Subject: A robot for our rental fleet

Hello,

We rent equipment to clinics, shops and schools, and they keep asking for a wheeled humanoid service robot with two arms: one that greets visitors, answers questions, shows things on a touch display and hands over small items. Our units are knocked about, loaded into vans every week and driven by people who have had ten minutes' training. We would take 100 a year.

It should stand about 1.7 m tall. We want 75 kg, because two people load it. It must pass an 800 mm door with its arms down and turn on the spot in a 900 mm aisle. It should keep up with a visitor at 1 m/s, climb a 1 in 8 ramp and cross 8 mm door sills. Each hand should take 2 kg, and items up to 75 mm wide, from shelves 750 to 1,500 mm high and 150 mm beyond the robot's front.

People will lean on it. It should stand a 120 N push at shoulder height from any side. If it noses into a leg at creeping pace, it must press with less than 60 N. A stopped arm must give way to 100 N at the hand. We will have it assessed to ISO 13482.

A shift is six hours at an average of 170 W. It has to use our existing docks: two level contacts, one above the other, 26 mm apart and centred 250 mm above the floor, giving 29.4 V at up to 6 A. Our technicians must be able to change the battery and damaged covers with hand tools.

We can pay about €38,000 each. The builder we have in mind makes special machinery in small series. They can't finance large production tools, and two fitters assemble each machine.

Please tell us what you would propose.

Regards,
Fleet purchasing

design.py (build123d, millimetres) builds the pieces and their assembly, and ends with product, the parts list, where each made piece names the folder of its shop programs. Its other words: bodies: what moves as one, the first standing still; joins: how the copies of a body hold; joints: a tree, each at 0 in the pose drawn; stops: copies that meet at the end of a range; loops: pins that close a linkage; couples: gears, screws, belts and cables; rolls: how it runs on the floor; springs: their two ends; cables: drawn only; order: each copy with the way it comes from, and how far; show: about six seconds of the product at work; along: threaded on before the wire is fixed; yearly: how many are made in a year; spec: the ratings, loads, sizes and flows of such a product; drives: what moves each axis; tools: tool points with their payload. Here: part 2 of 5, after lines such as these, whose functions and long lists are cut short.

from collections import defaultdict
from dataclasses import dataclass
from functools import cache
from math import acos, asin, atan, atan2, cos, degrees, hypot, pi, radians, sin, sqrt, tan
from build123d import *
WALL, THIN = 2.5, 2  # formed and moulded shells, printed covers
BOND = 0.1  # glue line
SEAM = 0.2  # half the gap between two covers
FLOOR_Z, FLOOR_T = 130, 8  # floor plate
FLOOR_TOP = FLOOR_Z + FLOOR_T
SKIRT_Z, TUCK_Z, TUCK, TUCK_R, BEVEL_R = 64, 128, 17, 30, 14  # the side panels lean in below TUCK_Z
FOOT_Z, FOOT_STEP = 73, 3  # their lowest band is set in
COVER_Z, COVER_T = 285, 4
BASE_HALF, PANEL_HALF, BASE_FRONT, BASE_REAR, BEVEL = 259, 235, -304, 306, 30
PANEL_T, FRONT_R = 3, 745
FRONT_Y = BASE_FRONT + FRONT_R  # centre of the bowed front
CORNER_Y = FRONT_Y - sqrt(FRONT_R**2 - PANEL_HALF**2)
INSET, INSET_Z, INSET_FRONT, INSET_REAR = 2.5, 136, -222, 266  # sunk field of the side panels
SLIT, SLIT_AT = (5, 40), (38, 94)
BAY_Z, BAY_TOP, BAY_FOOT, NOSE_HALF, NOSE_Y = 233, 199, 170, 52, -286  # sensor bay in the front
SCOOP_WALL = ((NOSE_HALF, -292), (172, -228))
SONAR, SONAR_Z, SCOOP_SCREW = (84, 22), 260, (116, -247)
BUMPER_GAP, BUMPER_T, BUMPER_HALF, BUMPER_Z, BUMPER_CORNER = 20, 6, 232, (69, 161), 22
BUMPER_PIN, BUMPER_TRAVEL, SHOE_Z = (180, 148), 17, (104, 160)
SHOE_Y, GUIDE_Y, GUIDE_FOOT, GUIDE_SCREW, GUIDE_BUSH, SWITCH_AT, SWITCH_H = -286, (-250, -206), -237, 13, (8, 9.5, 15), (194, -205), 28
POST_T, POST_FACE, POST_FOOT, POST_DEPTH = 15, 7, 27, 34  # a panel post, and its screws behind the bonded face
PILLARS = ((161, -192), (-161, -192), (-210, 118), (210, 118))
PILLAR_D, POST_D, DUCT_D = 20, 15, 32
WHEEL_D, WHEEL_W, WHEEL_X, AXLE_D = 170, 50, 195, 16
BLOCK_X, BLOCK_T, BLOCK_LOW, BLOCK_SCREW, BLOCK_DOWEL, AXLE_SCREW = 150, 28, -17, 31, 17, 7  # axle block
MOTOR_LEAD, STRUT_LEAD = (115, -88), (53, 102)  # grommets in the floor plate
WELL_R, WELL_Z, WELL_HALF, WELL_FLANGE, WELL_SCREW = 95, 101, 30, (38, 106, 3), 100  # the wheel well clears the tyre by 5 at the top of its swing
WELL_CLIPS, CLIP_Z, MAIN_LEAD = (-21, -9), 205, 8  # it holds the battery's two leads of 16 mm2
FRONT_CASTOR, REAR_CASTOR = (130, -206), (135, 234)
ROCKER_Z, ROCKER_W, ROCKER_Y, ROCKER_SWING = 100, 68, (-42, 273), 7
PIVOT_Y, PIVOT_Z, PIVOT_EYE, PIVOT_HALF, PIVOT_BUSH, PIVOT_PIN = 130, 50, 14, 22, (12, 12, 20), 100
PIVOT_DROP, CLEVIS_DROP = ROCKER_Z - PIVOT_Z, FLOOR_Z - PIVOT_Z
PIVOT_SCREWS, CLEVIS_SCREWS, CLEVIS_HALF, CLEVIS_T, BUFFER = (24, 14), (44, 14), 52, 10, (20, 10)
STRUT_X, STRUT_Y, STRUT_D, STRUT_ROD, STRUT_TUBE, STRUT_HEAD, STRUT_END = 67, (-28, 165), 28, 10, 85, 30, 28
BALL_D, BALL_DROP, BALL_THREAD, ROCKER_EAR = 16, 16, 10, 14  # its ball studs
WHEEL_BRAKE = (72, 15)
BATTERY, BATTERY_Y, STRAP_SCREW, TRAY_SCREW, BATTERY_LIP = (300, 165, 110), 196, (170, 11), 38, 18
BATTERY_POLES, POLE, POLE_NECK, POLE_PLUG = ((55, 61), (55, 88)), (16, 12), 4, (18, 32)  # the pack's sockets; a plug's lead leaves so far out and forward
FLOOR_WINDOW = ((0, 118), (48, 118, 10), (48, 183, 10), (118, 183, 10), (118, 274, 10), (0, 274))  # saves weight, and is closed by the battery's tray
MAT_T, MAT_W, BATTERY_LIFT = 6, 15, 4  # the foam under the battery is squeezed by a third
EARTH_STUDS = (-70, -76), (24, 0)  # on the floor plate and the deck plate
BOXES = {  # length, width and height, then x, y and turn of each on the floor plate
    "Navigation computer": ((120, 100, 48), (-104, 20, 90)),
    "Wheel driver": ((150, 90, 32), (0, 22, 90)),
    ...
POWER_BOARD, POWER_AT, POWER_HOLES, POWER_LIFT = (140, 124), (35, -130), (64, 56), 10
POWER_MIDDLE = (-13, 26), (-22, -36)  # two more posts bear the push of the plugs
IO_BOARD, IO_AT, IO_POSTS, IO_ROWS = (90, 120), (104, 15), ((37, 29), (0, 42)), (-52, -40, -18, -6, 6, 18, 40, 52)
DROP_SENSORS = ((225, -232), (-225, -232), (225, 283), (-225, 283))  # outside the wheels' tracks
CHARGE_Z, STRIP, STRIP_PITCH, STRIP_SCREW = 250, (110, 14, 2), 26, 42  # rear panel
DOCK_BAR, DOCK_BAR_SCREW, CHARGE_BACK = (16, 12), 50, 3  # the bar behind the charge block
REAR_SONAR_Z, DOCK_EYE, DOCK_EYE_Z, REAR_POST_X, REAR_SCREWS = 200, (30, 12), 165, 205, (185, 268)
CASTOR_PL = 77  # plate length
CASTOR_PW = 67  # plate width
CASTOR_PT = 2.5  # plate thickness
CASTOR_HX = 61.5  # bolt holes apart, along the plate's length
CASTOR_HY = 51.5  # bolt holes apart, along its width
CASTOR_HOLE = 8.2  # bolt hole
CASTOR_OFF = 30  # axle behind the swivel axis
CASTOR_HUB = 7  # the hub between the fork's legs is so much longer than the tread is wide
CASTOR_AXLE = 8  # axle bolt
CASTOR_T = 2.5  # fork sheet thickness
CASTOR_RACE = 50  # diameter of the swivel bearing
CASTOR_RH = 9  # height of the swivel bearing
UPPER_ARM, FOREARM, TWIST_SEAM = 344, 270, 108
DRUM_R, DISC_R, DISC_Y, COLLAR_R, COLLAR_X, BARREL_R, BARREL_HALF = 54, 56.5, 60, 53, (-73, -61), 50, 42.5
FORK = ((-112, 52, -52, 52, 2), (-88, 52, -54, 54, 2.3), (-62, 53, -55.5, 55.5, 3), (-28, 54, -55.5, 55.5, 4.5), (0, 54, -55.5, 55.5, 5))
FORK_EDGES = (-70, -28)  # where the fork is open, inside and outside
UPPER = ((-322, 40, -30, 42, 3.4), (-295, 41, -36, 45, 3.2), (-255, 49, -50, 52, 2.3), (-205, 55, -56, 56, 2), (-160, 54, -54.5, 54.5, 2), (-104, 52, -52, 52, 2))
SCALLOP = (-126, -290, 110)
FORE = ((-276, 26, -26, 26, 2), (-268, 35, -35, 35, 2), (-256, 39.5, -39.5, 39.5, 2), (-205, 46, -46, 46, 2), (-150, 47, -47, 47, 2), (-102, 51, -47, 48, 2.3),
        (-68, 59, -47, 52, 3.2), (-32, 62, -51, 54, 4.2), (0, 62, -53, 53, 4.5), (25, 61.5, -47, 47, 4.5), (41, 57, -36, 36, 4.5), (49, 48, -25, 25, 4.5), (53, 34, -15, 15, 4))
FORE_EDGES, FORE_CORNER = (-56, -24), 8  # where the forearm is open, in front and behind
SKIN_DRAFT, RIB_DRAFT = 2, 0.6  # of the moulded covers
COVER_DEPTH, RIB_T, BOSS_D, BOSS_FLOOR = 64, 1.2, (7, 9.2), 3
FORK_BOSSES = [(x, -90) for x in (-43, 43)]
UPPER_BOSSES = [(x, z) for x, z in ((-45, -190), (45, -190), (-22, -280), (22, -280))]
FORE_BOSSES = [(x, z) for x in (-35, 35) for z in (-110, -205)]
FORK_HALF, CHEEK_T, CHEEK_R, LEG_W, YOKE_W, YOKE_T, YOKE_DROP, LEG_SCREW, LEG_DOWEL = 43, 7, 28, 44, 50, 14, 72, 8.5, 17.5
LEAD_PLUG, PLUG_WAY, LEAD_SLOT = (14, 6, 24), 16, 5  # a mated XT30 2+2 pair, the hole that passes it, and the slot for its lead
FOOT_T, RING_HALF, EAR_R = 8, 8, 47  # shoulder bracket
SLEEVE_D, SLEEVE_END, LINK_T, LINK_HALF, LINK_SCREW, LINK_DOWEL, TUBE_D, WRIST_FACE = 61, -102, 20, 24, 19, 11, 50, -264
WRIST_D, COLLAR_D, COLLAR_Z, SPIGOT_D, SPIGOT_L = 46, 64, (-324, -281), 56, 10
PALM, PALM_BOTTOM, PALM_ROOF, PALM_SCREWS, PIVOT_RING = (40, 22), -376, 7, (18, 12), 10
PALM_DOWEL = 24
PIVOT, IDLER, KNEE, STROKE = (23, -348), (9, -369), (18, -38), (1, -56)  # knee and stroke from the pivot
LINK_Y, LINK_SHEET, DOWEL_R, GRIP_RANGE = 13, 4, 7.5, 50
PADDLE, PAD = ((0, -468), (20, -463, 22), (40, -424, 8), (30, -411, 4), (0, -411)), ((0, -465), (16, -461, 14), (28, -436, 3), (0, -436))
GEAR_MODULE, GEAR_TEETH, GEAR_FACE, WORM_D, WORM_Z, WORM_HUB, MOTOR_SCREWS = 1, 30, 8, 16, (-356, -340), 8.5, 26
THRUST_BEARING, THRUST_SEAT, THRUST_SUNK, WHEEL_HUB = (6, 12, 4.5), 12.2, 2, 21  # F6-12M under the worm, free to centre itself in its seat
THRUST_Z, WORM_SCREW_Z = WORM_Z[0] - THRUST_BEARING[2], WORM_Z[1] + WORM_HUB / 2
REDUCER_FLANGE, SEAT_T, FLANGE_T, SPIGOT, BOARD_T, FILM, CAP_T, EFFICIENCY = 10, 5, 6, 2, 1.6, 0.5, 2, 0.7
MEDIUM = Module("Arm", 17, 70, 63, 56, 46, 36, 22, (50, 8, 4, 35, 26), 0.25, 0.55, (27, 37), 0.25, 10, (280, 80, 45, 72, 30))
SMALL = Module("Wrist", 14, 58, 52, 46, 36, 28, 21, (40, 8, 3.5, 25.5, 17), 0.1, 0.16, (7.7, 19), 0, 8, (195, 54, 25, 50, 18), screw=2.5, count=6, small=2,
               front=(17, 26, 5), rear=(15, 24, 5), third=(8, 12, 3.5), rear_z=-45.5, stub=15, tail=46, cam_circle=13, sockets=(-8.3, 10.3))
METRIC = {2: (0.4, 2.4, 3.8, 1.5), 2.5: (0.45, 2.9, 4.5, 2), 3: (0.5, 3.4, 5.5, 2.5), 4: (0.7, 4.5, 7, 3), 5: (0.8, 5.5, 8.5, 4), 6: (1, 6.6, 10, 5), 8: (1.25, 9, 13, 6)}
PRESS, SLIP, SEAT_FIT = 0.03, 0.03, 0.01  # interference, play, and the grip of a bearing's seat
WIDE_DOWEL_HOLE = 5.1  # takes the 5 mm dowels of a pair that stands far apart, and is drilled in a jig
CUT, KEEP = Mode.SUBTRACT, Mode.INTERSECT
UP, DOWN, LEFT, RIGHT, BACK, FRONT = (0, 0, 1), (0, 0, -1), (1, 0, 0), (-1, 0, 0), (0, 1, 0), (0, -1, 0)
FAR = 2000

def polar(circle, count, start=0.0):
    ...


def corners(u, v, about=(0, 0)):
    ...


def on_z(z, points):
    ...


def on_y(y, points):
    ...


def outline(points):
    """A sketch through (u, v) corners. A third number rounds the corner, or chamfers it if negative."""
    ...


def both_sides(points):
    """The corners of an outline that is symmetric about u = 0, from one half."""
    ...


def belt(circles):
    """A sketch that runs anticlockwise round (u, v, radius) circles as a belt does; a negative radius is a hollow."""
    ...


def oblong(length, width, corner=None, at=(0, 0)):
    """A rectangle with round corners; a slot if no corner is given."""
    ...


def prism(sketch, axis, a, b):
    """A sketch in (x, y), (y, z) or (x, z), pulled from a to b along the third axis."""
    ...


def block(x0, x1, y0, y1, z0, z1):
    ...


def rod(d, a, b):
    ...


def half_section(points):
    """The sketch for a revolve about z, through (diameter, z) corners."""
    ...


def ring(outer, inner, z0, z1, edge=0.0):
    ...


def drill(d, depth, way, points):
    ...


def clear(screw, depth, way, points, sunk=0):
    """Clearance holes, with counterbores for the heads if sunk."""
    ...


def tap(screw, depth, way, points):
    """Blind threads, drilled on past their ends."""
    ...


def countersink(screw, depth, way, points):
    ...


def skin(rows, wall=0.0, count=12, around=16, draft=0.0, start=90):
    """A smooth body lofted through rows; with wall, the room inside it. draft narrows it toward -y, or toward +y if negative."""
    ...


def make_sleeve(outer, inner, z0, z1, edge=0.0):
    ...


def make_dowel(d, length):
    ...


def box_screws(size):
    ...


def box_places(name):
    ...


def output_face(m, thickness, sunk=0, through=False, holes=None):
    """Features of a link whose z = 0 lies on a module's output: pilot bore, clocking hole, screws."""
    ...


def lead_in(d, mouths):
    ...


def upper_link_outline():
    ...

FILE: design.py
def make_upper_link():
    top, half = SLEEVE_END - YOKE_DROP, LINK_T / 2
    with BuildPart() as link:
        add(prism(upper_link_outline(), "x", -half, half))
        add(prism(belt([(1, -218, 13), (6, -285, 9)]), "x", -half, half), mode=CUT)
        drill(MEDIUM.body, LINK_T, LEFT, [(-half, 0, -UPPER_ARM)])
        lead_in(MEDIUM.body, [((-half, 0, -UPPER_ARM), LEFT), ((half, 0, -UPPER_ARM), RIGHT)])
        drill(MEDIUM.screw, LINK_T, LEFT, [(-half, y, z - UPPER_ARM) for y, z in MEDIUM.mounts])
        tap(5, 11, DOWN, on_z(top, [(0, -LINK_SCREW), (0, LINK_SCREW)]))
        drill(10, 5, DOWN, [(0, 0, top)])
        drill(5 - PRESS, 8, DOWN, on_z(top, [(0, -LINK_DOWEL), (0, LINK_DOWEL)]))
    return link.part


def make_forearm_tube():
    """Its top repeats the twist module's output, so that both forks share one yoke."""
    top, mouth, m = -YOKE_DROP, WRIST_FACE - SMALL.mount, SMALL
    with BuildPart() as tube:
        revolve(half_section([(PLUG_WAY, top + SPIGOT, -1), (MEDIUM.pilot - SLIP, top + SPIGOT, -0.4), (MEDIUM.pilot - SLIP, top), (TUBE_D, top, -0.5), (TUBE_D, mouth + 14), (m.flange, mouth + 14, -0.4),
                              (m.flange, mouth, -0.4), (m.body, mouth, -0.4), (m.body, mouth + 42), (m.body - 1, mouth + 42), (m.body - 1, top - 11), (PLUG_WAY, top - 11)]))
        tap(MEDIUM.screw, 6.5, DOWN, on_z(top, MEDIUM.outputs))
        drill(3 - PRESS, 5.5, DOWN, [(MEDIUM.bolts / 2, 0, top)])
        tap(m.screw, 5.5, UP, on_z(mouth, m.mounts))
    return tube.part


# ================================================================ arm covers
def make_shoulder_cover():
    """One half of the drum and its collar; the other half is the same piece turned over."""
    def body(wall):
        with BuildPart() as drum:
            add(rod(2 * (COLLAR_R - wall), (COLLAR_X[0] - wall, 0, 0), (0, 0, 0)))
            add(block(COLLAR_X[1] - wall, 0, -FAR, wall - BARREL_HALF, -FAR, FAR), mode=CUT)
            for side in (1, -1):
                add(prism([(COLLAR_X[1] - wall, side * (COLLAR_R + 1 - wall)), (COLLAR_X[1] + 9 - wall, side * (42 - wall)), (1, side * (42 - wall)), (1, side * FAR), (COLLAR_X[1] - wall, side * FAR)], "y", -FAR, FAR), mode=CUT)
            add(rod(2 * (DRUM_R - wall), (0, -BARREL_HALF - wall, 0), (0, BARREL_HALF, 0)))
        return drum.part

    ears = [(0, EAR_R), (0, -EAR_R)]
    with BuildPart() as cover:
        add(body(0))
        add(body(THIN), mode=CUT)
        add(block(-FAR, FAR, -SEAM, FAR, -FAR, FAR), mode=CUT)
        add([block(-7, 7, -RING_HALF - 4, -RING_HALF, side * (EAR_R - 4.5), side * (DRUM_R - 1.5)) for side in (1, -1)])
        clear(3, 4, FRONT, on_y(-RING_HALF, ears))
    return cover.part


def bosses(points):
    return [rod(10, (x, -FAR, z), (x, FAR, z)) for x, z in points]


def cover_half(shell, side, points):
    """The front half (side -1) takes threaded inserts; the screws come through the back half."""
    with BuildPart() as half:
        add(shell)
        add(block(-FAR, FAR, side * SEAM, -side * FAR, -FAR, FAR), mode=CUT)
        add([rod(7, (x, 0, z), (x, side, z)) for x, z in points])
        if side < 0:
            drill(4, 6, FRONT, on_y(0, points))
        else:
            clear(3, BOSS_FLOOR, BACK, on_y(0, points))
            drill(6.2, FAR, BACK, on_y(BOSS_FLOOR, points))
    return half.part


@cache
def fork_shell():
    def disc(wall):
        return Plane.XZ * Solid.revolve(half_section([(0, wall - DISC_Y), (2 * (DISC_R - wall), wall - DISC_Y, 7 - wall), (2 * (DISC_R - wall), DISC_Y - wall, 7 - wall), (0, DISC_Y - wall)]), 360, Axis.Z)

    with BuildPart() as room:
        add([skin(FORK, THIN, 7, 20), disc(THIN)])
        add(bosses(FORK_BOSSES), mode=CUT)
        add([block(-LEG_W / 2, LEG_W / 2, side * (FORK_HALF + CHEEK_T), side * FAR, -YOKE_DROP - 4, -58) for side in (1, -1)], mode=CUT)  # pads on the cheeks
        add([block(side * (LEG_W / 2 + 0.1), side * (LEG_W / 2 + 4), s * (FORK_HALF + 3.3), s * FAR, -YOKE_DROP, -60) for side in (1, -1) for s in (1, -1)], mode=CUT)
        add([block(-8, 8, side * (FORK_HALF - 3), side * FAR, -YOKE_DROP - 3, -YOKE_DROP - 0.1) for side in (1, -1)], mode=CUT)
        add([block(-3.5, 3.5, -FORK_HALF - CHEEK_T - 2, FORK_HALF + CHEEK_T + 2, -68, -50)])  # way for the cable
    with BuildPart() as shell:
        add([skin(FORK, 0, 7, 20), disc(0)])
        add(room.part, mode=CUT)
        add(prism([(-FAR, FORK_EDGES[0]), (0, FORK_EDGES[0]), (0, FORK_EDGES[1]), (FAR, FORK_EDGES[1]), (FAR, FAR), (-FAR, FAR)], "y", -BARREL_HALF - 1, BARREL_HALF + 1), mode=CUT)
        add(block(-FAR, FAR, -FAR, FAR, -FAR, 2 * SEAM - TWIST_SEAM), mode=CUT)
    return shell.part


@cache
def make_fork_cover(side, hand=1):
    """hand -1 is the right arm's."""
    if hand < 0:
        return mirror(make_fork_cover(side), Plane.YZ)
    return cover_half(fork_shell(), side, FORK_BOSSES)


def drafted(x0, x1, z0, z1, side, way=1):
    """A block that stands on the parting plane y = 0 and narrows toward the side, or widens if way is -1."""
    lean = way * COVER_DEPTH * tan(radians(RIB_DRAFT))
    return prism([(0, z0), (side * COVER_DEPTH, z0 + lean), (side * COVER_DEPTH, z1 - lean), (0, z1)], "x", x0 - 1, x1 + 1) & \
        prism([(x0, 0), (x0 + lean, side * COVER_DEPTH), (x1 - lean, side * COVER_DEPTH), (x1, 0)], "z", z0 - 1, z1 + 1)


def pins(d, side, points, way=1, start=0):
    """Cones along the pull, as drafted makes blocks."""
    lean = way * COVER_DEPTH * tan(radians(RIB_DRAFT))
    return [Solid.make_cone(d / 2, d / 2 - lean, COVER_DEPTH, Plane((x, side * start, z), z_dir=(0, side, 0))) for x, z in points]


def cross_rib(z, side):
    return drafted(-80, 80, z - RIB_T / 2, z + RIB_T / 2, side, -1)


def screw_bosses(side, points):
    """The front half's are cored from inside, for inserts; the back half's from outside, for the screws' heads."""
    tubes = pins(BOSS_D[side > 0], side, points, -1)
    return tubes if side > 0 else [tube.cut(core) for tube, core in zip(tubes, pins(4, side, points))]


def screw_ways(points):
    return [pin.fuse(rod(METRIC[3][1], (x, 0, z), (x, BOSS_FLOOR, z))) for pin, (x, z) in zip(pins(6.2, 1, points, -1, BOSS_FLOOR), points)]


def moulded_half(outer, hollow, side, points):
    with BuildPart() as half:
        add(outer)
        add(block(-FAR, FAR, 0, side * FAR, -FAR, FAR), mode=KEEP)
        add(hollow, mode=CUT)
        if side > 0:
            add(screw_ways(points), mode=CUT)
    return half.part


@cache
def upper_arm_bodies(side):
    """The outside of one half, and all that the core takes out of it."""
    def body(wall):
        with BuildPart() as arm:
            add(skin(UPPER, wall, 9, 16, -side * SKIN_DRAFT))
            add(rod(2 * (SCALLOP[2] + wall), (-80, *SCALLOP[:2]), (80, *SCALLOP[:2])), mode=CUT)
            add(rod(2 * (BARREL_R - wall), (-BARREL_HALF - 3, 0, -UPPER_ARM), (BARREL_HALF + 3, 0, -UPPER_ARM)))
        return arm.part

    flange, link = MEDIUM.mount - YOKE_DROP - 12, UPPER_BOSSES[0][1]
    with BuildPart() as ribs:
        add([cross_rib(flange - RIB_T, side), cross_rib(link + 12, side)])
        add(rod(SLEEVE_D, (0, 0, 0), (0, 0, flange - 5)), mode=CUT)
        add(drafted(-LINK_T / 2 - 0.3, LINK_T / 2 + 0.3, link, link + 20, side) & block(-FAR, FAR, -LINK_HALF - 0.1, LINK_HALF + 0.1, -FAR, FAR), mode=CUT)
        drill(12, 20, UP, on_z(link, [(-36, 0), (36, 0)]))  # way for the cable
    with BuildPart() as hollow:
        add(body(WALL).cut(ribs.part, *screw_bosses(side, UPPER_BOSSES)))
        add(drafted(-80, 80, -TWIST_SEAM - 4 * SEAM, 0, side))
        add([drafted(x - 20, x + 20, -UPPER_ARM - 60, -UPPER_ARM + 54, side) for x in (-BARREL_HALF - 19.5, BARREL_HALF + 19.5)])
    return body(0), hollow.part


def make_upper_arm_cover(side):
    return moulded_half(*upper_arm_bodies(side), side, UPPER_BOSSES)


def elbow_opening(side):
    """Stands on the parting plane and narrows toward the side."""
    def section(y):
        less = abs(y) * tan(radians(RIB_DRAFT))
        half, edge = BARREL_HALF + 1.5 - less, FORE_EDGES[side > 0] - 0.5 + less
        return Plane.XZ.offset(-y) * outline([(-half, edge, FORE_CORNER - less), (half, edge, FORE_CORNER - less), (half, 80), (-half, 80)])

    return Solid.make_loft([section(y).outer_wire() for y in (0, side * COVER_DEPTH)], ruled=True)


@cache
def forearm_bodies(side):
    flange, draft = WRIST_FACE - SMALL.mount + 14, -side * SKIN_DRAFT
    with BuildPart() as ribs:
        add([cross_rib(-YOKE_DROP - RIB_T, side), cross_rib(flange + RIB_T, side)])
        add(rod(TUBE_D, (0, 0, 0), (0, 0, -FOREARM)), mode=CUT)
        add([Pos(0, side * (YOKE_W / 2 + 0.1)) * drafted(x - RIB_T / 2, x + RIB_T / 2, -YOKE_DROP - RIB_T, -YOKE_DROP + 7, side, -1) for x in (-36, 36)])  # flank the yoke
        add(drafted(-80, 80, -FOREARM - 10, -FOREARM + WALL - 0.3, side, -1))
    with BuildPart() as hollow:
        add(skin(FORE, WALL, 26, 20, draft).cut(ribs.part, *screw_bosses(side, FORE_BOSSES)))
        add(elbow_opening(side))
        add([drafted(-80, 80, -FOREARM - 20, 0.3 - FOREARM, side), rod(WRIST_D + 1.5, (0, 0, -FOREARM - 10), (0, 0, 5 - FOREARM))])
    return skin(FORE, 0, 26, 20, draft), hollow.part


def make_forearm_cover(side):
    return moulded_half(*forearm_bodies(side), side, FORE_BOSSES)


# ================================================================ gripper
def collar_screws():
    return [((COLLAR_D / 2 * x, COLLAR_D / 2 * y, COLLAR_Z[1] - SPIGOT_L / 2), (x, y, 0)) for x, y in ((1, 0), (0, 1), (-1, 0), (0, -1))]


def collar_pin(d):
    """Where the clocking pin crosses diameter d, and its way in."""
    return (*polar(d, 1, -45)[0], COLLAR_Z[1] - SPIGOT_L / 2), (*polar(2, 1, 135)[0], 0)


def make_wrist_adapter():
    """z = 0 lies on the wrist module's output, and z runs toward the gripper."""
    neck, spigot = WRIST_FACE - COLLAR_Z[1], SPIGOT_D - SLIP
    with BuildPart() as adapter:
        revolve(half_section([(10, 0), (WRIST_D, 0, -0.5), (WRIST_D, neck), (spigot, neck, -0.4), (spigot, neck + SPIGOT_L, -0.6), (36, neck + SPIGOT_L, -0.5), (36, 7), (10, 7)]))
        output_face(SMALL, 7)
        for x, y in polar(SPIGOT_D, 4):
            tap(3, 7, (-x, -y, 0), [(x, y, neck + SPIGOT_L / 2)])
        drill(2, 11, (-1, -1, 0), [(*polar(SPIGOT_D, 1, 45)[0], neck + SPIGOT_L / 2)])  # through: the pin is punched inward to free the gripper
    return adapter.part


def make_gripper_collar():
    low, top = COLLAR_Z
    with BuildPart() as collar:
        revolve(half_section([(16, low), (COLLAR_D, low, -1), (COLLAR_D, top, -0.8), (SPIGOT_D, top, -0.4), (SPIGOT_D, top - SPIGOT_L), (SPIGOT_D - 2, top - SPIGOT_L), (SPIGOT_D - 2, low + 5), (16, low + 5, -0.4)]))
        countersink(3, 5, UP, on_z(low, polar(MOTOR_SCREWS, 3, 90)))
        clear(3, 5, UP, on_z(low, corners(*PALM_SCREWS)))
        drill(3 + SEAT_FIT, 5, UP, on_z(low, mirrored([(PALM_DOWEL, 0)])))
        for point, way in collar_screws():
            countersink(3, 6, -Vector(way), [point])
        drill(2, 6, collar_pin(COLLAR_D)[1], [collar_pin(COLLAR_D)[0]])
    return collar.part


def make_grip_motor():
    face = COLLAR_Z[0] + 5
    with BuildPart() as motor:
        revolve(half_section([(6.1, face - 2), (16 - SLIP, face - 2, -0.3), (16 - SLIP, face), (32, face, -0.4), (32, face + 36, -1), (0, face + 36), (0, face + 10), (10.2, face + 10), (10.2, face + 5.8), (6.1, face + 5.8)]))
        drill(3, 6, UP, on_z(face, polar(MOTOR_SCREWS, 3, 90)))
    return motor.part


def make_grip_motor_shaft():
    """Runs through the worm and the thrust bearing."""
    face, end = COLLAR_Z[0] + 5, THRUST_Z - 0.5
    with BuildPart() as shaft:
        revolve(half_section([(0, end), (6 - SLIP, end, -0.4), (6 - SLIP, face + 5.9), (10, face + 5.9), (10, face + 9.9), (0, face + 9.9)]))
        add(block(-5, 5, 2.5, 5, -FAR, WORM_Z[1] + WORM_HUB), mode=CUT)
    return shaft.part


def make_palm():
    (half, depth), top = PALM, COLLAR_Z[0]
    slot = LINK_Y + LINK_SHEET + 0.2
    with BuildPart() as palm:
        add(prism(both_sides([(0, PALM_BOTTOM), (half - 12, PALM_BOTTOM, 8), (half, PALM_BOTTOM + 18, 12), (half, top, 6), (0, top)]), "y", -depth, depth))
        add(block(-FAR, FAR, -slot, slot, -FAR, top - PALM_ROOF), mode=CUT)
        drill(19, PALM_ROOF, DOWN, [(0, 0, top)])
        drill(3, PALM_ROOF, DOWN, on_z(top, corners(*PALM_SCREWS)))
        drill(3 - PRESS, PALM_ROOF, DOWN, on_z(top, mirrored([(PALM_DOWEL, 0)])))  # these set the worm's centre distance
        drill(5 - PRESS, 2 * depth, BACK, on_y(-depth, mirrored([PIVOT, IDLER])))
        for side in (1, -1):
            drill(PIVOT_RING, 1, (0, -side, 0), on_y(side * depth, mirrored([PIVOT])))
        drill(4.5, depth - slot, FRONT, [(0, depth, WORM_SCREW_Z)])  # way for the worm's set screw
    return palm.part


def make_thrust_block():
    """Hangs on the guide links' axles, and takes the worm's thrust when the jaws grip.."""
    half, top, (x, z) = LINK_Y - 0.2, THRUST_Z + THRUST_SUNK, IDLER
    with BuildPart() as thrust:
        add(prism(both_sides([(0, z - 5), (x + 5, z - 5, 3), (x + 5, z + 3, 3), (x - 1, top), (0, top)]), "y", -half, half))
        drill(5 - PRESS, 2 * half, BACK, on_y(-half, mirrored([IDLER])))
        drill(THRUST_SEAT, THRUST_SUNK, DOWN, [(0, 0, top)])
        drill(7, THRUST_SUNK + 3, DOWN, [(0, 0, top)])  # room for the shaft's end
    return thrust.part


def make_thrust_ring(start, end):
    """A slice of the thrust bearing, between two fractions of its height; the washer that stands still has the wider bore."""
    bore, outside, height = THRUST_BEARING
    return make_sleeve(outside - SLIP, bore + 0.2 * (start == 0), THRUST_Z + start * height, THRUST_Z + end * height, 0.2)


WORM_LEAD = pi * GEAR_MODULE
LEAD_ANGLE = degrees(atan(GEAR_MODULE / WORM_D))
BACKLASH = 0.15


def worm_gap():
    """Width of the thread's gap at its root, and the root's diameter."""
    return WORM_LEAD / 2 - 2.5 * GEAR_MODULE * tan(radians(20)), WORM_D - 2.5 * GEAR_MODULE


def make_worm_blank():
    """Both ends of the thread are chamfered down to the root."""
    hub, tip = worm_gap()[1] - 0.5, WORM_D + 2 * GEAR_MODULE
    (low, top), run_out = (z - PIVOT[1] for z in WORM_Z), (tip - hub) / 2
    with BuildPart() as blank:
        revolve(half_section([(6, low), (hub, low), (tip, low + run_out), (tip, top - run_out), (hub, top), (hub, top + WORM_HUB, -0.4), (6, top + WORM_HUB, -0.3)]))
    return blank.part


def make_worm():
    """One start, right-handed; z = 0 is level with the wheels' axes. Its thread is hardened, and beds into the wheels in a run-in under load with MoS2 grease."""
    (root_w, root), tip = worm_gap(), WORM_D + 2 * GEAR_MODULE
    top = WORM_Z[1] - PIVOT[1]
    flank = (tip / 2 + 0.3 - root / 2) * tan(radians(20))
    gap = half_section([(root, -root_w / 2), (tip + 0.6, -root_w / 2 - flank), (tip + 0.6, root_w / 2 + flank), (root, root_w / 2)])
    turn = Solid.sweep(gap, Edge.make_helix(WORM_LEAD, WORM_LEAD, root / 2), is_frenet=True)
    with BuildPart() as worm:
        add(make_worm_blank())
        for k in range(-3, 4):
            add(Pos(0, 0, (k - 0.25) * WORM_LEAD) * turn, mode=CUT)
        drill(3, 5, FRONT, [(0, root / 2, top + WORM_HUB / 2)])
    return worm.part


def involute_wheel(turn):
    """The section of a worm wheel; a gap lies at the angle turn."""
    module = GEAR_MODULE / cos(radians(LEAD_ANGLE))
    pitch = module * GEAR_TEETH / 2
    base, tip, root = pitch * cos(radians(20)), pitch + GEAR_MODULE, pitch - 1.25 * GEAR_MODULE

    def spot(radius, k, side):
        roll = acos(min(base / radius, 1))
        half = (pi * module / 2 - BACKLASH) / 2 / pitch + tan(radians(20)) - radians(20) - tan(roll) + roll
        angle = radians(turn) + (k + 0.5) * 2 * pi / GEAR_TEETH + side * half
        return Vector(radius * cos(angle), radius * sin(angle))

    edges = []
    for k in range(GEAR_TEETH):
        edges += [Edge.make_three_point_arc(*(spot(r, k, -1) for r in (root, pitch, tip))), Edge.make_line(spot(tip, k, -1), spot(tip, k, 1)),
                  Edge.make_three_point_arc(*(spot(r, k, 1) for r in (tip, pitch, root))), Edge.make_line(spot(root, k, 1), spot(root, k + 1, -1))]
    return Wire(edges)


WHEEL_PHASE = -90 / GEAR_TEETH


def make_wheel_blank(rim=GEAR_MODULE * (GEAR_TEETH / cos(radians(LEAD_ANGLE)) + 2)):
    bore, face = 5 + SLIP, GEAR_FACE / 2
    with BuildPart() as blank:
        revolve(half_section([(bore, -LINK_Y), (WHEEL_HUB, -LINK_Y, -0.4), (WHEEL_HUB, -face), (rim, -face), (rim, face), (WHEEL_HUB, face), (WHEEL_HUB, LINK_Y, -0.4), (bore, LINK_Y)]))
    return blank.part


def make_worm_wheel():
    twist = degrees(GEAR_FACE * tan(radians(LEAD_ANGLE)) / (GEAR_MODULE * GEAR_TEETH))
    with BuildPart() as wheel:
        add(Solid.make_loft([Pos(0, 0, side * GEAR_FACE / 2) * involute_wheel(side * twist) for side in (-1, 1)], ruled=True))
        add(make_wheel_blank(rim=25))
        drill(5 + SLIP, 2 * LINK_Y, UP, [(0, 0, -LINK_Y)])
        drill(3 - PRESS, 2 * LINK_Y, UP, on_z(-LINK_Y, polar(2 * DOWEL_R, 2, -WHEEL_PHASE)))
    return wheel.part


def make_crank():
    """The bent outer link; two are pinned to each worm wheel."""
    with BuildPart() as crank:
        extrude(belt([(0, 0, 11), (2, -34, -8), (*STROKE, 5.5), (*KNEE, 6.5)]), LINK_SHEET)
        drill(5.2, LINK_SHEET, UP, [(0, 0, 0)])
        drill(3 - PRESS, LINK_SHEET, UP, on_z(0, polar(2 * DOWEL_R, 2)))
        drill(4 - PRESS, LINK_SHEET, UP, [(*STROKE, 0)])
    return crank.part


def make_guide_link():
    with BuildPart() as link:
        extrude(belt([(0, 0, 5), (*STROKE, 5)]), LINK_SHEET)
        drill(5 + SLIP, LINK_SHEET, UP, [(0, 0, 0)])
        drill(4 - PRESS, LINK_SHEET, UP, [(*STROKE, 0)])
    return link.part


def jaw_pins():
    return [(x + STROKE[0], z + STROKE[1]) for x, z in (PIVOT, IDLER)]


def make_jaw():
    outer, inner = jaw_pins()
    lug, tip, root = LINK_Y - 0.15, PADDLE[0][1], PADDLE[-1][1]
    with BuildPart() as jaw:
        add(prism(both_sides(PADDLE), "x", 2, 20))
        add(prism([(2, root + 1), (2, tip - 1), (6, tip - 1), (17, -436, 30), (15, root + 1)], "y", -FAR, FAR), mode=KEEP)
        add(block(0, FAR, -LINK_Y - LINK_SHEET - 0.5, LINK_Y + LINK_SHEET + 0.5, inner[1] - 6, 0), mode=CUT)
        add(prism(belt([(*outer, 6), (*inner, 6.5), (9, -444, 3), (20, -424, 4)]), "y", -lug, lug))
        drill(4 + SLIP, 2 * lug, BACK, on_y(-lug, jaw_pins()))
        for side in (1, -1):
            drill(4.6, PADDLE[2][0], (0, side, 0), on_y(side * lug, jaw_pins()))
    return jaw.part


def make_jaw_pad():
    with BuildPart() as pad:
        extrude(outline(both_sides(PAD)), 2)
    return pad.part


# ================================================================ base
def bow(radius, x):
    """y of an arc about the centre of the bowed front."""
    return FRONT_Y - sqrt(radius**2 - x**2)


def bowed(inner, outer, z0, z1, half_angle=None):
    """A wall about the centre of the bowed front."""
    angle = half_angle or 25
    return Pos(0, FRONT_Y) * Rot(0, 0, -90 - angle) * Solid.revolve(ring(2 * outer, 2 * inner, z0, z1), 2 * angle, Axis.Z)


def round_front(along, radius):
    """The frame of the spot that lies so far along an arc of the front; -y looks out."""
    return Pos(0, FRONT_Y) * Rot(0, 0, degrees(along / radius)) * Pos(0, -radius)

def panel_posts():
    """Frames of the posts' faces, by panel; -y looks out."""
    side = BASE_HALF - INSET - WALL - BOND
    inner = FRONT_R - PANEL_T - BOND
    return {"left": [Pos(side, y) * Rot(0, 0, 90) for y in (-205, 150)], "right": [Pos(-side, y) * Rot(0, 0, -90) for y in (-205, 150)],
            "front": [round_front(s, inner) for s in (-220, 220)], "rear": [Pos(x, BASE_REAR - PANEL_T) * Rot(0, 0, 180) for x in (-REAR_POST_X, REAR_POST_X)]}


def post_screws(behind):
    return [tuple((frame * Pos(0, behind)).position)[:2] for frames in panel_posts().values() for frame in frames]


def mirrored(points):
    return [(side * x, y) for side in (1, -1) for x, y in points]


def power_posts(at=(0, 0)):
    return [*corners(*POWER_HOLES, at), *((at[0] + x, at[1] + y) for x, y in POWER_MIDDLE)]


def io_posts(at=(0, 0)):
    return [*corners(*IO_POSTS[0], at), *corners(*IO_POSTS[1], at)[1:3]]


def castor_screws(at):
    return corners(CASTOR_HY / 2, CASTOR_HX / 2, at)


def bumper_screws():
    """Of the guides, and of the switches."""
    sides = (-GUIDE_SCREW, GUIDE_SCREW)
    return mirrored([(BUMPER_PIN[0] + s, GUIDE_FOOT) for s in sides]), mirrored([(SWITCH_AT[0], SWITCH_AT[1] + s) for s in sides])


def tray_screws():
    return corners(STRAP_SCREW[0], TRAY_SCREW)


def buffer_places():
    """A rocker meets the outer edge of a buffer at each end of its swing."""
    swing, (d, height) = radians(ROCKER_SWING), BUFFER
    reach = (CLEVIS_DROP - height - (PIVOT_DROP + FLOOR_T) / cos(swing)) / tan(swing) - d / 2
    return [(REAR_CASTOR[0], PIVOT_Y + side * reach) for side in (1, -1)]


def make_floor_plate():
    """Its front edge backs the front panel, and so is the bumper's stop.."""
    front, edge, rocker_x = FRONT_R - PANEL_T - 0.3, PANEL_HALF + 1, REAR_CASTOR[0]
    boxes = [(place * Pos(*p)).position for name, (size, *_) in BOXES.items() for place in box_places(name) for p in box_screws(size)]
    notch = 2 * (WELL_HALF + WALL + 0.5), 2 * sqrt((WELL_R + WALL + 0.5) ** 2 - (FLOOR_Z - WELL_Z) ** 2)
    with BuildPart() as plate:
        extrude(outline(both_sides([(0, BASE_FRONT), (edge - 50, BASE_FRONT), (edge, CORNER_Y + 14, 4), (edge, BASE_REAR - 8, 4), (0, BASE_REAR - 8)])), FLOOR_T)
        add(rod(2 * front, (0, FRONT_Y, 0), (0, FRONT_Y, FLOOR_T)), mode=KEEP)
        add([prism(oblong(2 * notch[0], notch[1], 1, at), "z", 0, FLOOR_T) for at in mirrored([(WHEEL_X + notch[0] / 2, 0)])], mode=CUT)
        extrude(outline(both_sides(FLOOR_WINDOW)), FLOOR_T, mode=CUT)
        countersink(8, FLOOR_T, UP, on_z(0, PILLARS))
        countersink(6, FLOOR_T, DOWN, on_z(FLOOR_T, mirrored(corners(*CLEVIS_SCREWS, (rocker_x, PIVOT_Y)))))
        drill(WIDE_DOWEL_HOLE, FLOOR_T, UP, on_z(0, mirrored([(rocker_x + x, PIVOT_Y) for x, _ in clevis_dowels()])))
        clear(4, FLOOR_T, UP, on_z(0, post_screws(POST_FOOT)))
        drill(14, FLOOR_T, UP, on_z(0, mirrored([MOTOR_LEAD])))
        drill(8.5, FLOOR_T, UP, on_z(0, mirrored([STRUT_LEAD])))
        drill(12, FLOOR_T, UP, on_z(0, DROP_SENSORS))
        drill(BALL_THREAD, FLOOR_T, UP, on_z(0, mirrored([(STRUT_X, STRUT_Y[1])])))
        drill(8, FLOOR_T, UP, on_z(0, mirrored(castor_screws(FRONT_CASTOR))))
        drill(6, FLOOR_T, UP, on_z(0, [(x, y + BATTERY_Y) for x, y in tray_screws() + corners(*STRAP_SCREW)] + mirrored(buffer_places())))
        drill(4, FLOOR_T, UP, [*on_z(0, [*sum(bumper_screws(), []), *corners(WHEEL_X, WELL_SCREW), EARTH_STUDS[0]]), *boxes])
        drill(3, FLOOR_T, UP, on_z(0, power_posts(POWER_AT) + io_posts(IO_AT)))
    return plate.part


def make_wheel_well():
    """Stands in a notch of the floor plate, and keeps the tyre's spray out of the bay."""
    (width, length, flange), (inner, outer) = WELL_FLANGE, WELL_CLIPS
    with BuildPart() as well:
        add(rod(2 * (WELL_R + WALL), (-WELL_HALF - WALL, 0, WELL_Z), (WELL_HALF + WALL, 0, WELL_Z)))
        add(block(-FAR, FAR, -FAR, FAR, FLOOR_Z, FAR), mode=KEEP)
        add(prism(oblong(2 * width, 2 * length, 4), "z", FLOOR_TOP, FLOOR_TOP + flange))
        add(block(inner - 6, outer + 6, -8, 8, WELL_Z + WELL_R, CLIP_Z + 4))
        add(rod(2 * WELL_R, (-WELL_HALF, 0, WELL_Z), (WELL_HALF, 0, WELL_Z)), mode=CUT)
        drill(MAIN_LEAD + 0.2, 16, BACK, [(x, -8, CLIP_Z) for x in WELL_CLIPS])
        add([block(x - 3.4, x + 3.4, -8, 8, CLIP_Z, FAR) for x in WELL_CLIPS], mode=CUT)  # the leads snap in
        clear(4, flange, UP, on_z(FLOOR_TOP, [(0, -WELL_SCREW), (0, WELL_SCREW)]))
    return well.part


def clevis_dowels():
    return mirrored([(CLEVIS_SCREWS[0], 0)])


def pivot_dowels():
    return [(0, -PIVOT_SCREWS[1]), (0, PIVOT_SCREWS[1])]


def make_rocker():
    """Swings under the floor plate."""
    (front, rear), axle, half = ROCKER_Y, BLOCK_X - REAR_CASTOR[0], ROCKER_W / 2
    ball, ear, flank = STRUT_X - REAR_CASTOR[0], STRUT_Y[0] + ROCKER_EAR, axle + BLOCK_T / 2
    with BuildPart() as rocker:
        extrude(outline([(flank, front, 4), (flank, WELL_R, 20), (half, PIVOT_Y - PIVOT_HALF, 20), (half, rear, 4), (-half, rear, 4), (-half, ear, 20), (ball - ROCKER_EAR, ear, 10), (ball - ROCKER_EAR, front, 10)]), FLOOR_T)
        clear(6, FLOOR_T, UP, on_z(0, corners(*PIVOT_SCREWS, (0, PIVOT_Y))))
        drill(5 + SLIP, FLOOR_T, UP, on_z(0, [(axle, -BLOCK_DOWEL), (axle, BLOCK_DOWEL), *((x, PIVOT_Y + y) for x, y in pivot_dowels())]))
        drill(8, FLOOR_T, UP, on_z(0, [(axle, -BLOCK_SCREW), (axle, BLOCK_SCREW), *castor_screws((0, REAR_CASTOR[1]))]))
        drill(BALL_THREAD, FLOOR_T, UP, [(ball, STRUT_Y[0], 0)])
    return rocker.part


def make_pivot_block():
    """Hangs under a rocker."""
    half, seat, neck = ROCKER_W / 2, PIVOT_BUSH[0] + 2, PIVOT_DROP - 20  # H7, for wrapped bushes to ISO 3547
    with BuildPart() as pivot:
        add(prism(belt([(0, 0, PIVOT_EYE), (PIVOT_HALF, neck, 0), (PIVOT_HALF, PIVOT_DROP, 0), (-PIVOT_HALF, PIVOT_DROP, 0), (-PIVOT_HALF, neck, 0)]), "x", -half, half))
        drill(seat, ROCKER_W, LEFT, [(-half, 0, 0)])
        lead_in(seat, [((-half, 0, 0), LEFT), ((half, 0, 0), RIGHT)])
        tap(6, 14, DOWN, on_z(PIVOT_DROP, corners(*PIVOT_SCREWS)))
        drill(5 - PRESS, 6, DOWN, on_z(PIVOT_DROP, pivot_dowels()))
    return pivot.part


def make_pivot_pin():
    """Ground to f7, as the bushes want it.."""
    return make_dowel(PIVOT_BUSH[0] - SLIP, PIVOT_PIN)


def make_clevis():
    """Straddles a rocker under the floor plate."""
    slot, low, bore = ROCKER_W / 2 + 1.2, -PIVOT_EYE, PIVOT_BUSH[0]
    with BuildPart() as clevis:
        add(prism(both_sides([(0, CLEVIS_DROP - CLEVIS_T), (slot, CLEVIS_DROP - CLEVIS_T, 6.5), (slot, low), (CLEVIS_HALF, low), (CLEVIS_HALF, CLEVIS_DROP), (0, CLEVIS_DROP)]), "y", -PIVOT_HALF, PIVOT_HALF))
        drill(bore, 2 * CLEVIS_HALF, LEFT, [(-CLEVIS_HALF, 0, 0)])
        lead_in(bore, [((-CLEVIS_HALF, 0, 0), LEFT), ((CLEVIS_HALF, 0, 0), RIGHT)])
        tap(6, 14, DOWN, on_z(CLEVIS_DROP, corners(*CLEVIS_SCREWS)))
        drill(5 - PRESS, 6, DOWN, on_z(CLEVIS_DROP, clevis_dowels()))
        drill(6, -low - 3, UP, on_z(low, clevis_dowels()))
    return clevis.part


def make_buffer():
    """Hangs from z = 0.."""
    d, height = BUFFER
    with BuildPart() as buffer:
        revolve(half_section([(0, -height), (d, -height), (d, 0), (6, 0), (6, 6, -0.6), (0, 6)]))
    return buffer.part


STRUT_RUN, STRUT_RISE = STRUT_Y[1] - STRUT_Y[0], FLOOR_Z - ROCKER_Z
STRUT_L = hypot(STRUT_RUN, STRUT_RISE)


def make_ball_stud():
    """DIN 71803, with a short thread."""
    with BuildPart() as stud:
        revolve(half_section([(0, -BALL_DROP), (9, -BALL_DROP), (9, 0), (BALL_THREAD, 0), (BALL_THREAD, FLOOR_T - 0.5, -1), (0, FLOOR_T - 0.5)]))
        extrude(outline(polar(17 / cos(pi / 6), 6)), -4)
        with Locations((0, 0, -BALL_DROP)):
            Sphere(BALL_D / 2)
    return stud.part


def ball_socket(z):
    """DIN 71805, on a strut's axis; it is open toward +y."""
    with Locations((0, 0, z)):
        Sphere(BALL_D / 2 + 4)
        Sphere(BALL_D / 2 + 0.05, mode=CUT)
    add(block(-BALL_D, BALL_D, 5, BALL_D, z - BALL_D, z + BALL_D), mode=CUT)


def make_strut_tube():
    """z runs from the rocker's ball to the floor plate's.."""
    end = STRUT_END + STRUT_TUBE
    with BuildPart() as tube:
        revolve(half_section([(0, 0), (9, 0), (9, STRUT_END), (STRUT_D, STRUT_END, 3), (STRUT_D, end, 2), (STRUT_ROD + 0.1, end), (STRUT_ROD + 0.1, end - 60), (0, end - 60)]))
        ball_socket(0)
    return tube.part


def make_strut_rod():
    """With the solenoid that presses its release pin.."""
    tip, head = STRUT_END + STRUT_TUBE - 45, STRUT_L - STRUT_END
    with BuildPart() as plunger:
        revolve(half_section([(0, tip), (STRUT_ROD, tip), (STRUT_ROD, head - STRUT_HEAD), (STRUT_D, head - STRUT_HEAD, -1), (STRUT_D, head, -1), (9, head), (9, STRUT_L), (0, STRUT_L)]))
        ball_socket(STRUT_L)
    return plunger.part


def make_castor_plate():
    with BuildPart() as plate:
        with Locations((0, 0, -CASTOR_PT / 2)):
            Box(CASTOR_PL, CASTOR_PW, CASTOR_PT)
        fillet(plate.edges().filter_by(Axis.Z), 2.5 * CASTOR_PT)
        with GridLocations(CASTOR_HX, CASTOR_HY, 2, 2):
            Hole(CASTOR_HOLE / 2)
        with Locations((0, 0, -CASTOR_PT)):  # upper ball race
            Cone(0.36 * CASTOR_RACE, 0.46 * CASTOR_RACE, 0.45 * CASTOR_RH, rotation=(180, 0, 0), align=(Align.CENTER, Align.CENTER, Align.MIN))
        floor = CASTOR_PT + CASTOR_RH + CASTOR_T
        with Locations((0, 0, -floor / 2 - 0.2)):  # king pin, riveted under the fork
            Cylinder(CASTOR_AXLE / 2 + 1, floor + 0.4 - CASTOR_PT)
        with Locations((0, 0, -floor - 0.2)):
            Cone(0.8 * CASTOR_AXLE + 1, 0.6 * CASTOR_AXLE, 0.3 * CASTOR_AXLE, rotation=(180, 0, 0), align=(Align.CENTER, Align.CENTER, Align.MIN))
        Cylinder(0.8 * CASTOR_AXLE, CASTOR_PT, mode=Mode.SUBTRACT)  # the pin's head lies sunk in the plate
    return plate.part


def make_castor_fork(d, tread, height):
    top, axle, hub = -CASTOR_PT - CASTOR_RH, d / 2 - height, tread + CASTOR_HUB
    with BuildPart() as fork:
        with BuildSketch(Plane.YZ):  # bent sheet: a crown and two legs
            with Locations((0, top - height)):
                RectangleRounded(hub + 2 * CASTOR_T, 2 * height, 2.5 * CASTOR_T)
                RectangleRounded(hub, 2 * height - 2 * CASTOR_T, 1.5 * CASTOR_T, mode=Mode.SUBTRACT)
        extrude(amount=2 * d, both=True)
        with BuildSketch(Plane.XZ):  # outline from the side
            with Locations((-CASTOR_OFF, axle)):
                Circle(1.3 * CASTOR_AXLE)
            with Locations((0, top - CASTOR_RH / 2)):
                Rectangle(CASTOR_RACE, CASTOR_RH)
            make_hull()
        extrude(amount=d, both=True, mode=Mode.INTERSECT)
        with Locations((0, 0, top)):  # lower ball race
            Cone(CASTOR_RACE / 2, 0.46 * CASTOR_RACE, 0.5 * CASTOR_RH, align=(Align.CENTER, Align.CENTER, Align.MIN))
        with Locations((0, 0, top)):
            Cylinder(CASTOR_AXLE / 2 + 1.1, 3 * CASTOR_RH, mode=Mode.SUBTRACT)
        with Locations(Location((-CASTOR_OFF, 0, axle), (90, 0, 0))):
            Cylinder(CASTOR_AXLE / 2, hub + 2 * CASTOR_T + 1.6 * CASTOR_AXLE)
        for side in (-1, 1):  # bolt head and nut
            with BuildSketch(Plane((-CASTOR_OFF, side * (hub / 2 + CASTOR_T), axle), (1, 0, 0), (0, side, 0))):
                RegularPolygon(0.8 * CASTOR_AXLE, 6, major_radius=False)
            extrude(amount=0.65 * CASTOR_AXLE)
    return fork.part


def make_castor_wheel(d, tread, height):
    axle, hub = d / 2 - height, tread + CASTOR_HUB
    with BuildPart() as wheel:
        with Locations(Location((-CASTOR_OFF, 0, axle), (90, 0, 0))):
            Cylinder(d / 2, tread)
        fillet(wheel.edges().filter_by(GeomType.CIRCLE), 0.16 * tread)
        for side in (-1, 1):
            with Locations(Location((-CASTOR_OFF, side * tread / 2, axle), (90, 0, 0))):
                Cylinder(0.38 * d, 0.06 * tread, mode=Mode.SUBTRACT)  # the rim lies in from the tread
                Cylinder(0.33 * d, 0.6 * tread, mode=Mode.SUBTRACT)
        with Locations(Location((-CASTOR_OFF, 0, axle), (90, 0, 0))):
            Cylinder(0.9 * CASTOR_AXLE + 2, hub - 0.4)
            Cylinder(CASTOR_AXLE / 2 + 0.1, 2 * hub, mode=Mode.SUBTRACT)
    return wheel.part


def make_hub_stator():
    """z is the axle, outward from the wheel's middle; its flat looks along -y."""
    shoulder = BLOCK_X + BLOCK_T / 2 - WHEEL_X
    with BuildPart() as stator:
        revolve(half_section([(8, shoulder - BLOCK_T - 2), (AXLE_D - SLIP, shoulder - BLOCK_T - 2, -0.8), (AXLE_D - SLIP, shoulder), (22, shoulder), (22, -15), (120, -15), (120, 15),
                              (17, 15), (17, 21), (0, 21), (0, -10), (8, -10)]))
        add(block(-9, 9, -9, 1 - AXLE_D / 2, -FAR, shoulder - 1), mode=CUT)
    return stator.part


def make_wheel_brake():
    """Sits on the axle, in the hub's inner face."""
    with BuildPart() as brake:
        revolve(ring(WHEEL_BRAKE[0], 22, -15 - WHEEL_BRAKE[1], -15, 0.5))
    return brake.part


def make_hub_wheel():
    half, mouth = WHEEL_W / 2, WHEEL_BRAKE[0] + 1
    with BuildPart() as wheel:
        revolve(half_section([(mouth, -half), (124, -half + 1), (130, -half + 3), (134, -half), (WHEEL_D, -half, 12), (WHEEL_D, half, 12), (134, half), (130, half - 3), (124, half - 1), (0, half),
                              (0, 21.1), (17.1, 21.1), (17.1, 15.1), (121, 15.1), (121, -15.1), (mouth, -15.1)]))
    return wheel.part


BLOCK_TOP = ROCKER_Z - WHEEL_D / 2


def make_axle_block():
    """Screwed under a rocker from below."""
    half, reach = BLOCK_T / 2, BLOCK_SCREW + 11
    with BuildPart() as axle_block:
        add(prism(both_sides([(0, BLOCK_LOW), (reach, BLOCK_LOW, -2), (reach, BLOCK_TOP, -1), (0, BLOCK_TOP)]), "x", -half, half))
        drill(AXLE_D, BLOCK_T, LEFT, [(-half, 0, 0)])
        lead_in(AXLE_D, [((half, 0, 0), RIGHT)])
        clear(8, BLOCK_TOP - BLOCK_LOW, DOWN, on_z(BLOCK_TOP, [(0, -BLOCK_SCREW), (0, BLOCK_SCREW)]))
        drill(5 - PRESS, 10, DOWN, on_z(BLOCK_TOP, [(0, -BLOCK_DOWEL), (0, BLOCK_DOWEL)]))
        drill(8, -BLOCK_LOW - 4, UP, on_z(BLOCK_LOW, mirrored([(AXLE_SCREW, 0)])))
    return axle_block.part


PILLAR_L = COVER_Z - FLOOR_TOP


def make_pillar():
    with BuildPart() as pillar:
        revolve(ring(PILLAR_D, 0, 0, PILLAR_L, 0.6))
        tap(8, 24, UP, [(0, 0, 0)])
        tap(8, 24, DOWN, [(0, 0, PILLAR_L)])
    return pillar.part


def make_battery():
    length, width, height = BATTERY
    with BuildPart() as pack:
        add(prism(outline([(-length / 2, 0), (length / 2, 0), (length / 2, height, 4), (-length / 2, height, 4)]), "y", -width / 2, width / 2))
        for y, z in BATTERY_POLES:
            add([rod(POLE[0] - 1.2, (length / 2, y, z), (length / 2 + POLE_NECK, y, z)), rod(POLE[0], (length / 2 + POLE_NECK, y, z), (length / 2 + POLE[1], y, z))])
    return pack.part


def make_battery_plug():
    """Latches in the neck of one of the pack's poles, which looks along x from the origin.."""
    (d, length), (out, forward) = POLE, POLE_PLUG
    with BuildPart() as plug_body:
        add([rod(d + 6, (2, 0, 0), (out + 8, 0, 0)), rod(MAIN_LEAD + 3, (out, 0, 0), (out, -forward, 0))])
        drill(d - 1, POLE_NECK, LEFT, [(0, 0, 0)])
        drill(d + 0.1, length - POLE_NECK + 0.1, LEFT, [(POLE_NECK - 0.1, 0, 0)])
    return plug_body.part


def make_battery_mat():
    with BuildPart() as mat:
        extrude(oblong(BATTERY[0], BATTERY[1] - 4, 5), MAT_T)
        extrude(oblong(BATTERY[0] - 2 * MAT_W, BATTERY[1] - 4 - 2 * MAT_W, 5), MAT_T, mode=CUT)
    return mat.part


def folded(path, thickness, radius):
    """The section of bent sheet whose one face runs through path; the metal lies to its left."""
    spots = [Vector(*p) for p in path]
    ways = [(b - a).normalized() for a, b in zip(spots, spots[1:])]
    near, far = [], []
    for k, p in enumerate(spots):
        before, after = ways[max(k - 1, 0)], ways[min(k, len(ways) - 1)]
        normal = Vector(-(before + after).Y, (before + after).X).normalized()
        q, turn = p + normal * (thickness / normal.dot(Vector(-after.Y, after.X))), before.cross(after).Z
        near.append((p.X, p.Y, (radius + thickness * (turn > 0)) * bool(turn)))
        far.append((q.X, q.Y, (radius + thickness * (turn < 0)) * bool(turn)))
    return outline(near + far[::-1])


@dataclass(frozen=True)
class Bent:
    """A strip bent across its width: its path is drawn in the plane square to the axis."""
    path: tuple
    thickness: float
    axis: str
    half: float

    def solid(self):
        return prism(folded(self.path, self.thickness, self.thickness), self.axis, -self.half, self.half)


TRAY_HALF, TRAY_LIP = STRAP_SCREW[0] + 8, BATTERY[1] / 2 + 2.5
BATTERY_TRAY = Bent(((-TRAY_LIP, BATTERY_LIP), (-TRAY_LIP, 0), (TRAY_LIP, 0), (TRAY_LIP, BATTERY_LIP)), 2, "x", TRAY_HALF)
STRAP = Bent(((-TRAY_HALF, 0), (-BATTERY[0] / 2 - 0.5, 0), (-BATTERY[0] / 2 - 0.5, BATTERY_LIFT + BATTERY[2]),
              (BATTERY[0] / 2 + 0.5, BATTERY_LIFT + BATTERY[2]), (BATTERY[0] / 2 + 0.5, 0), (TRAY_HALF, 0)), 2, "y", 22)


def make_battery_strap():
    with BuildPart() as strap:
        add(STRAP.solid())
        clear(6, STRAP.thickness, UP, on_z(0, corners(*STRAP_SCREW)))
    return strap.part


def make_battery_tray():
    """Its lips hold the pack in the driving direction. With the strap undone, the pack lifts over the rear one and comes out at the back.."""
    with BuildPart() as tray:
        add(BATTERY_TRAY.solid())
        clear(6, BATTERY_TRAY.thickness, UP, on_z(0, corners(*STRAP_SCREW) + tray_screws()))
    return tray.part


def make_power_board():
    with BuildPart() as board:
        extrude(oblong(*POWER_BOARD, 3), BOARD_T)
        drill(3.2, BOARD_T, UP, on_z(0, power_posts()))
    return board.part


def make_io_board():
    with BuildPart() as board:
        extrude(oblong(*IO_BOARD, 3), BOARD_T)
        drill(3.2, BOARD_T, UP, on_z(0, io_posts()))
    return board.part


def make_drop_sensor():
    with BuildPart() as sensor:
        extrude(outline(polar(17 / cos(pi / 6), 6)), 4)
        revolve(ring(12, 0, -FLOOR_T - 2, 30))
    return sensor.part


def side_panel_body(wall):
    """The left panel's outside, or with wall its inside; it runs on past the trimmed edges."""
    half, past, slope = BASE_HALF - wall, 10, BEVEL / (BASE_HALF - PANEL_HALF)
    shift, lean = wall * hypot(1, slope), TUCK / (TUCK_Z - SKIRT_Z)
    back, low, high, run = PANEL_HALF - past, SKIRT_Z - past, COVER_Z + past, 2 * BEVEL
    front, rear = CORNER_Y - past * slope + shift, BASE_REAR + past * slope - shift
    tuck, ease = TUCK_Z + wall * tan(atan(lean) / 2), wall * tan(pi / 8)
    field = [Plane.YZ.offset(half + rise) * outline([(INSET_FRONT - grow, INSET_Z - grow, 25 + grow), (INSET_REAR + grow, INSET_Z - grow, 25 + grow), (INSET_REAR + grow, FAR), (INSET_FRONT - grow, FAR)])
             for rise, grow in ((-INSET, ease), (1, ease + INSET + 1))]
    foot = Pos(BASE_HALF - lean * (TUCK_Z - FOOT_Z), 0, FOOT_Z) * Rot(0, degrees(atan(lean)), 0) * Pos(-wall, 0, ease)
    with BuildPart() as body:
        add(prism([(back, low), (half - lean * (tuck - low), low), (half, tuck, TUCK_R - wall), (half, high), (back, high)], "y", -FAR, FAR))
        add(prism([(back, front), (back + run, front + run * slope), (back + run, rear - run * slope), (back, rear)], "z", 0, FAR), mode=KEEP)
        fillet([edge for edge in body.edges() if edge.bounding_box().min.X > back + 1 and edge.bounding_box().size.Z > 1], BEVEL_R - wall)
        add(foot * prism([(1, 1), (-FOOT_STEP, -FOOT_STEP), (-FOOT_STEP, -run), (1, -run)], "y", -FAR, FAR), mode=CUT)
        loft(field, ruled=True, mode=CUT)
    return body.part


def make_side_panel(hand=1):
    if hand < 0:
        return mirror(make_side_panel(), Plane.YZ)
    with BuildPart() as panel:
        add(side_panel_body(0))
        add(side_panel_body(WALL), mode=CUT)
        add(block(PANEL_HALF, FAR, -FAR, FAR, SKIRT_Z, COVER_Z - SEAM), mode=KEEP)
        add(prism(oblong(*SLIT, None, SLIT_AT), "x", 0, FAR), mode=CUT)
    return panel.part


FRONT_MID, BUMPER_MID = FRONT_R - PANEL_T / 2, FRONT_R + BUMPER_GAP + BUMPER_T / 2
FRONT_RUN, BAY_RUN, FOOT_RUN, PIN_RUN = (FRONT_MID * asin(x / FRONT_MID) for x in (PANEL_HALF - 1, BAY_TOP + 1, BAY_FOOT + 1, BUMPER_PIN[0]))
PIN_HOLE = 20


def bay_notch():
    """Half the notch in the flat front panel."""
    return [(0, BAY_Z - BOND), (FOOT_RUN, BAY_Z - BOND, 24), (BAY_RUN, COVER_Z), (BAY_RUN, COVER_Z + 5), (0, COVER_Z + 5)]


def make_front_panel():
    with BuildPart() as panel:
        add(bowed(FRONT_R - PANEL_T, FRONT_R, SKIRT_Z, COVER_Z - SEAM, degrees(FRONT_RUN / FRONT_MID)))
        add(block(-150, 150, -FAR, 0, BAY_Z - BOND, FAR), mode=CUT)
        for side in (1, -1):
            flank = [(side * (max(s, 120) - FOOT_RUN), *rest) for s, *rest in bay_notch()]
            add(round_front(side * FOOT_RUN, FRONT_MID) * prism(flank, "y", -10, 10), mode=CUT)
            add(round_front(side * PIN_RUN, FRONT_MID) * rod(PIN_HOLE, (0, -10, BUMPER_PIN[1]), (0, 10, BUMPER_PIN[1])), mode=CUT)
    return panel.part


def make_bumper():
    with BuildPart() as bumper:
        add(bowed(FRONT_R + BUMPER_GAP, FRONT_R + BUMPER_GAP + BUMPER_T, *BUMPER_Z, degrees(BUMPER_HALF / BUMPER_MID)))
        for side in (1, -1):
            for z, way in zip(BUMPER_Z, (1, -1)):
                centre, reach = z + way * BUMPER_CORNER, BUMPER_CORNER + 5
                nick = block(0, side * reach, -10, 10, centre, centre - way * reach).cut(rod(2 * BUMPER_CORNER, (0, -10, centre), (0, 10, centre)))
                add(round_front(side * (BUMPER_HALF - BUMPER_CORNER), BUMPER_MID) * nick, mode=CUT)
    return bumper.part


def make_bumper_shoe(hand=1):
    """Bonded behind the bumper."""
    if hand < 0:
        return mirror(make_bumper_shoe(), Plane.YZ)
    x, z = BUMPER_PIN
    with BuildPart() as shoe:
        add(block(x - 24, x + 24, -FAR, 0, *SHOE_Z))
        add(bowed(700, FRONT_R + BUMPER_GAP - BOND, 0, COVER_Z), mode=KEEP)
        add(Pos(0, -BUMPER_TRAVEL) * bowed(600, FRONT_R, 0, COVER_Z), mode=CUT)
        add(rod(16, (x, SHOE_Y - 14, z), (x, SHOE_Y, z)))
        drill(7, 13, FRONT, [(x, SHOE_Y, z)])
    return shoe.part


def make_bumper_guide():
    """Takes a flanged bush in each end."""
    height, front, rear = BUMPER_PIN[1] - FLOOR_TOP, GUIDE_Y[0] + 1 - GUIDE_FOOT, GUIDE_Y[1] - 1 - GUIDE_FOOT
    with BuildPart() as guide:
        add(prism(both_sides([(0, 0), (8.5, 0), (8.5, height + 9, 6), (0, height + 9)]), "y", front, rear))
        add(block(-GUIDE_SCREW - 5, GUIDE_SCREW + 5, front, -front, 0, 6))
        drill(GUIDE_BUSH[0] + 2 + BOND, rear - front, BACK, [(0, front, height)])
        clear(4, 6, UP, on_z(0, [(-GUIDE_SCREW, 0), (GUIDE_SCREW, 0)]))
    return guide.part


def make_bumper_switch():
    """Stands beside the shoulder screw's head, and is set to drop out after 4 mm of the stroke. The bush next to it is of plastic, which it doesn't sense."""
    with BuildPart() as switch:
        add(prism(both_sides([(0, 0), (GUIDE_SCREW + 5, 0), (GUIDE_SCREW + 5, 2), (8, 2), (8, SWITCH_H), (0, SWITCH_H)]), "y", -5, 5))
        clear(4, 2, UP, on_z(0, [(-GUIDE_SCREW, 0), (GUIDE_SCREW, 0)]))
    return switch.part


def make_panel_post(screwed=False):
    """Bonded or screwed to a panel at x = 0."""
    back = [(POST_DEPTH, COVER_Z)] if screwed else [(POST_DEPTH, FLOOR_TOP + 18, 10), (14, FLOOR_TOP + 46, 20), (14, COVER_Z)]
    with BuildPart() as post:
        extrude(outline([(0, COVER_Z), (0, FLOOR_TOP, -8), (POST_DEPTH, FLOOR_TOP), *back]), POST_T)
        drill(5, 9, FRONT, [(POST_FACE, COVER_Z, POST_T / 2)])
        drill(5, 9, BACK, [(POST_FOOT, FLOOR_TOP, POST_T / 2)])
        if screwed:
            extrude(oblong(2 * (BOND + CHARGE_BACK + DOCK_BAR[0]), DOCK_BAR[1] + 1, 0, (0, CHARGE_Z)), POST_T, mode=CUT)
            drill(4, 7, LEFT, [(0, z, POST_T / 2) for z in REAR_SCREWS])
    return post.part


def sonar_place():
    """On the left scoop's wall; -y looks out."""
    (x0, y0), (x1, y1) = SCOOP_WALL
    return Pos((x0 + x1) / 2, (y0 + y1) / 2, SONAR_Z) * Rot(0, 0, degrees(atan2(y1 - y0, x1 - x0)))
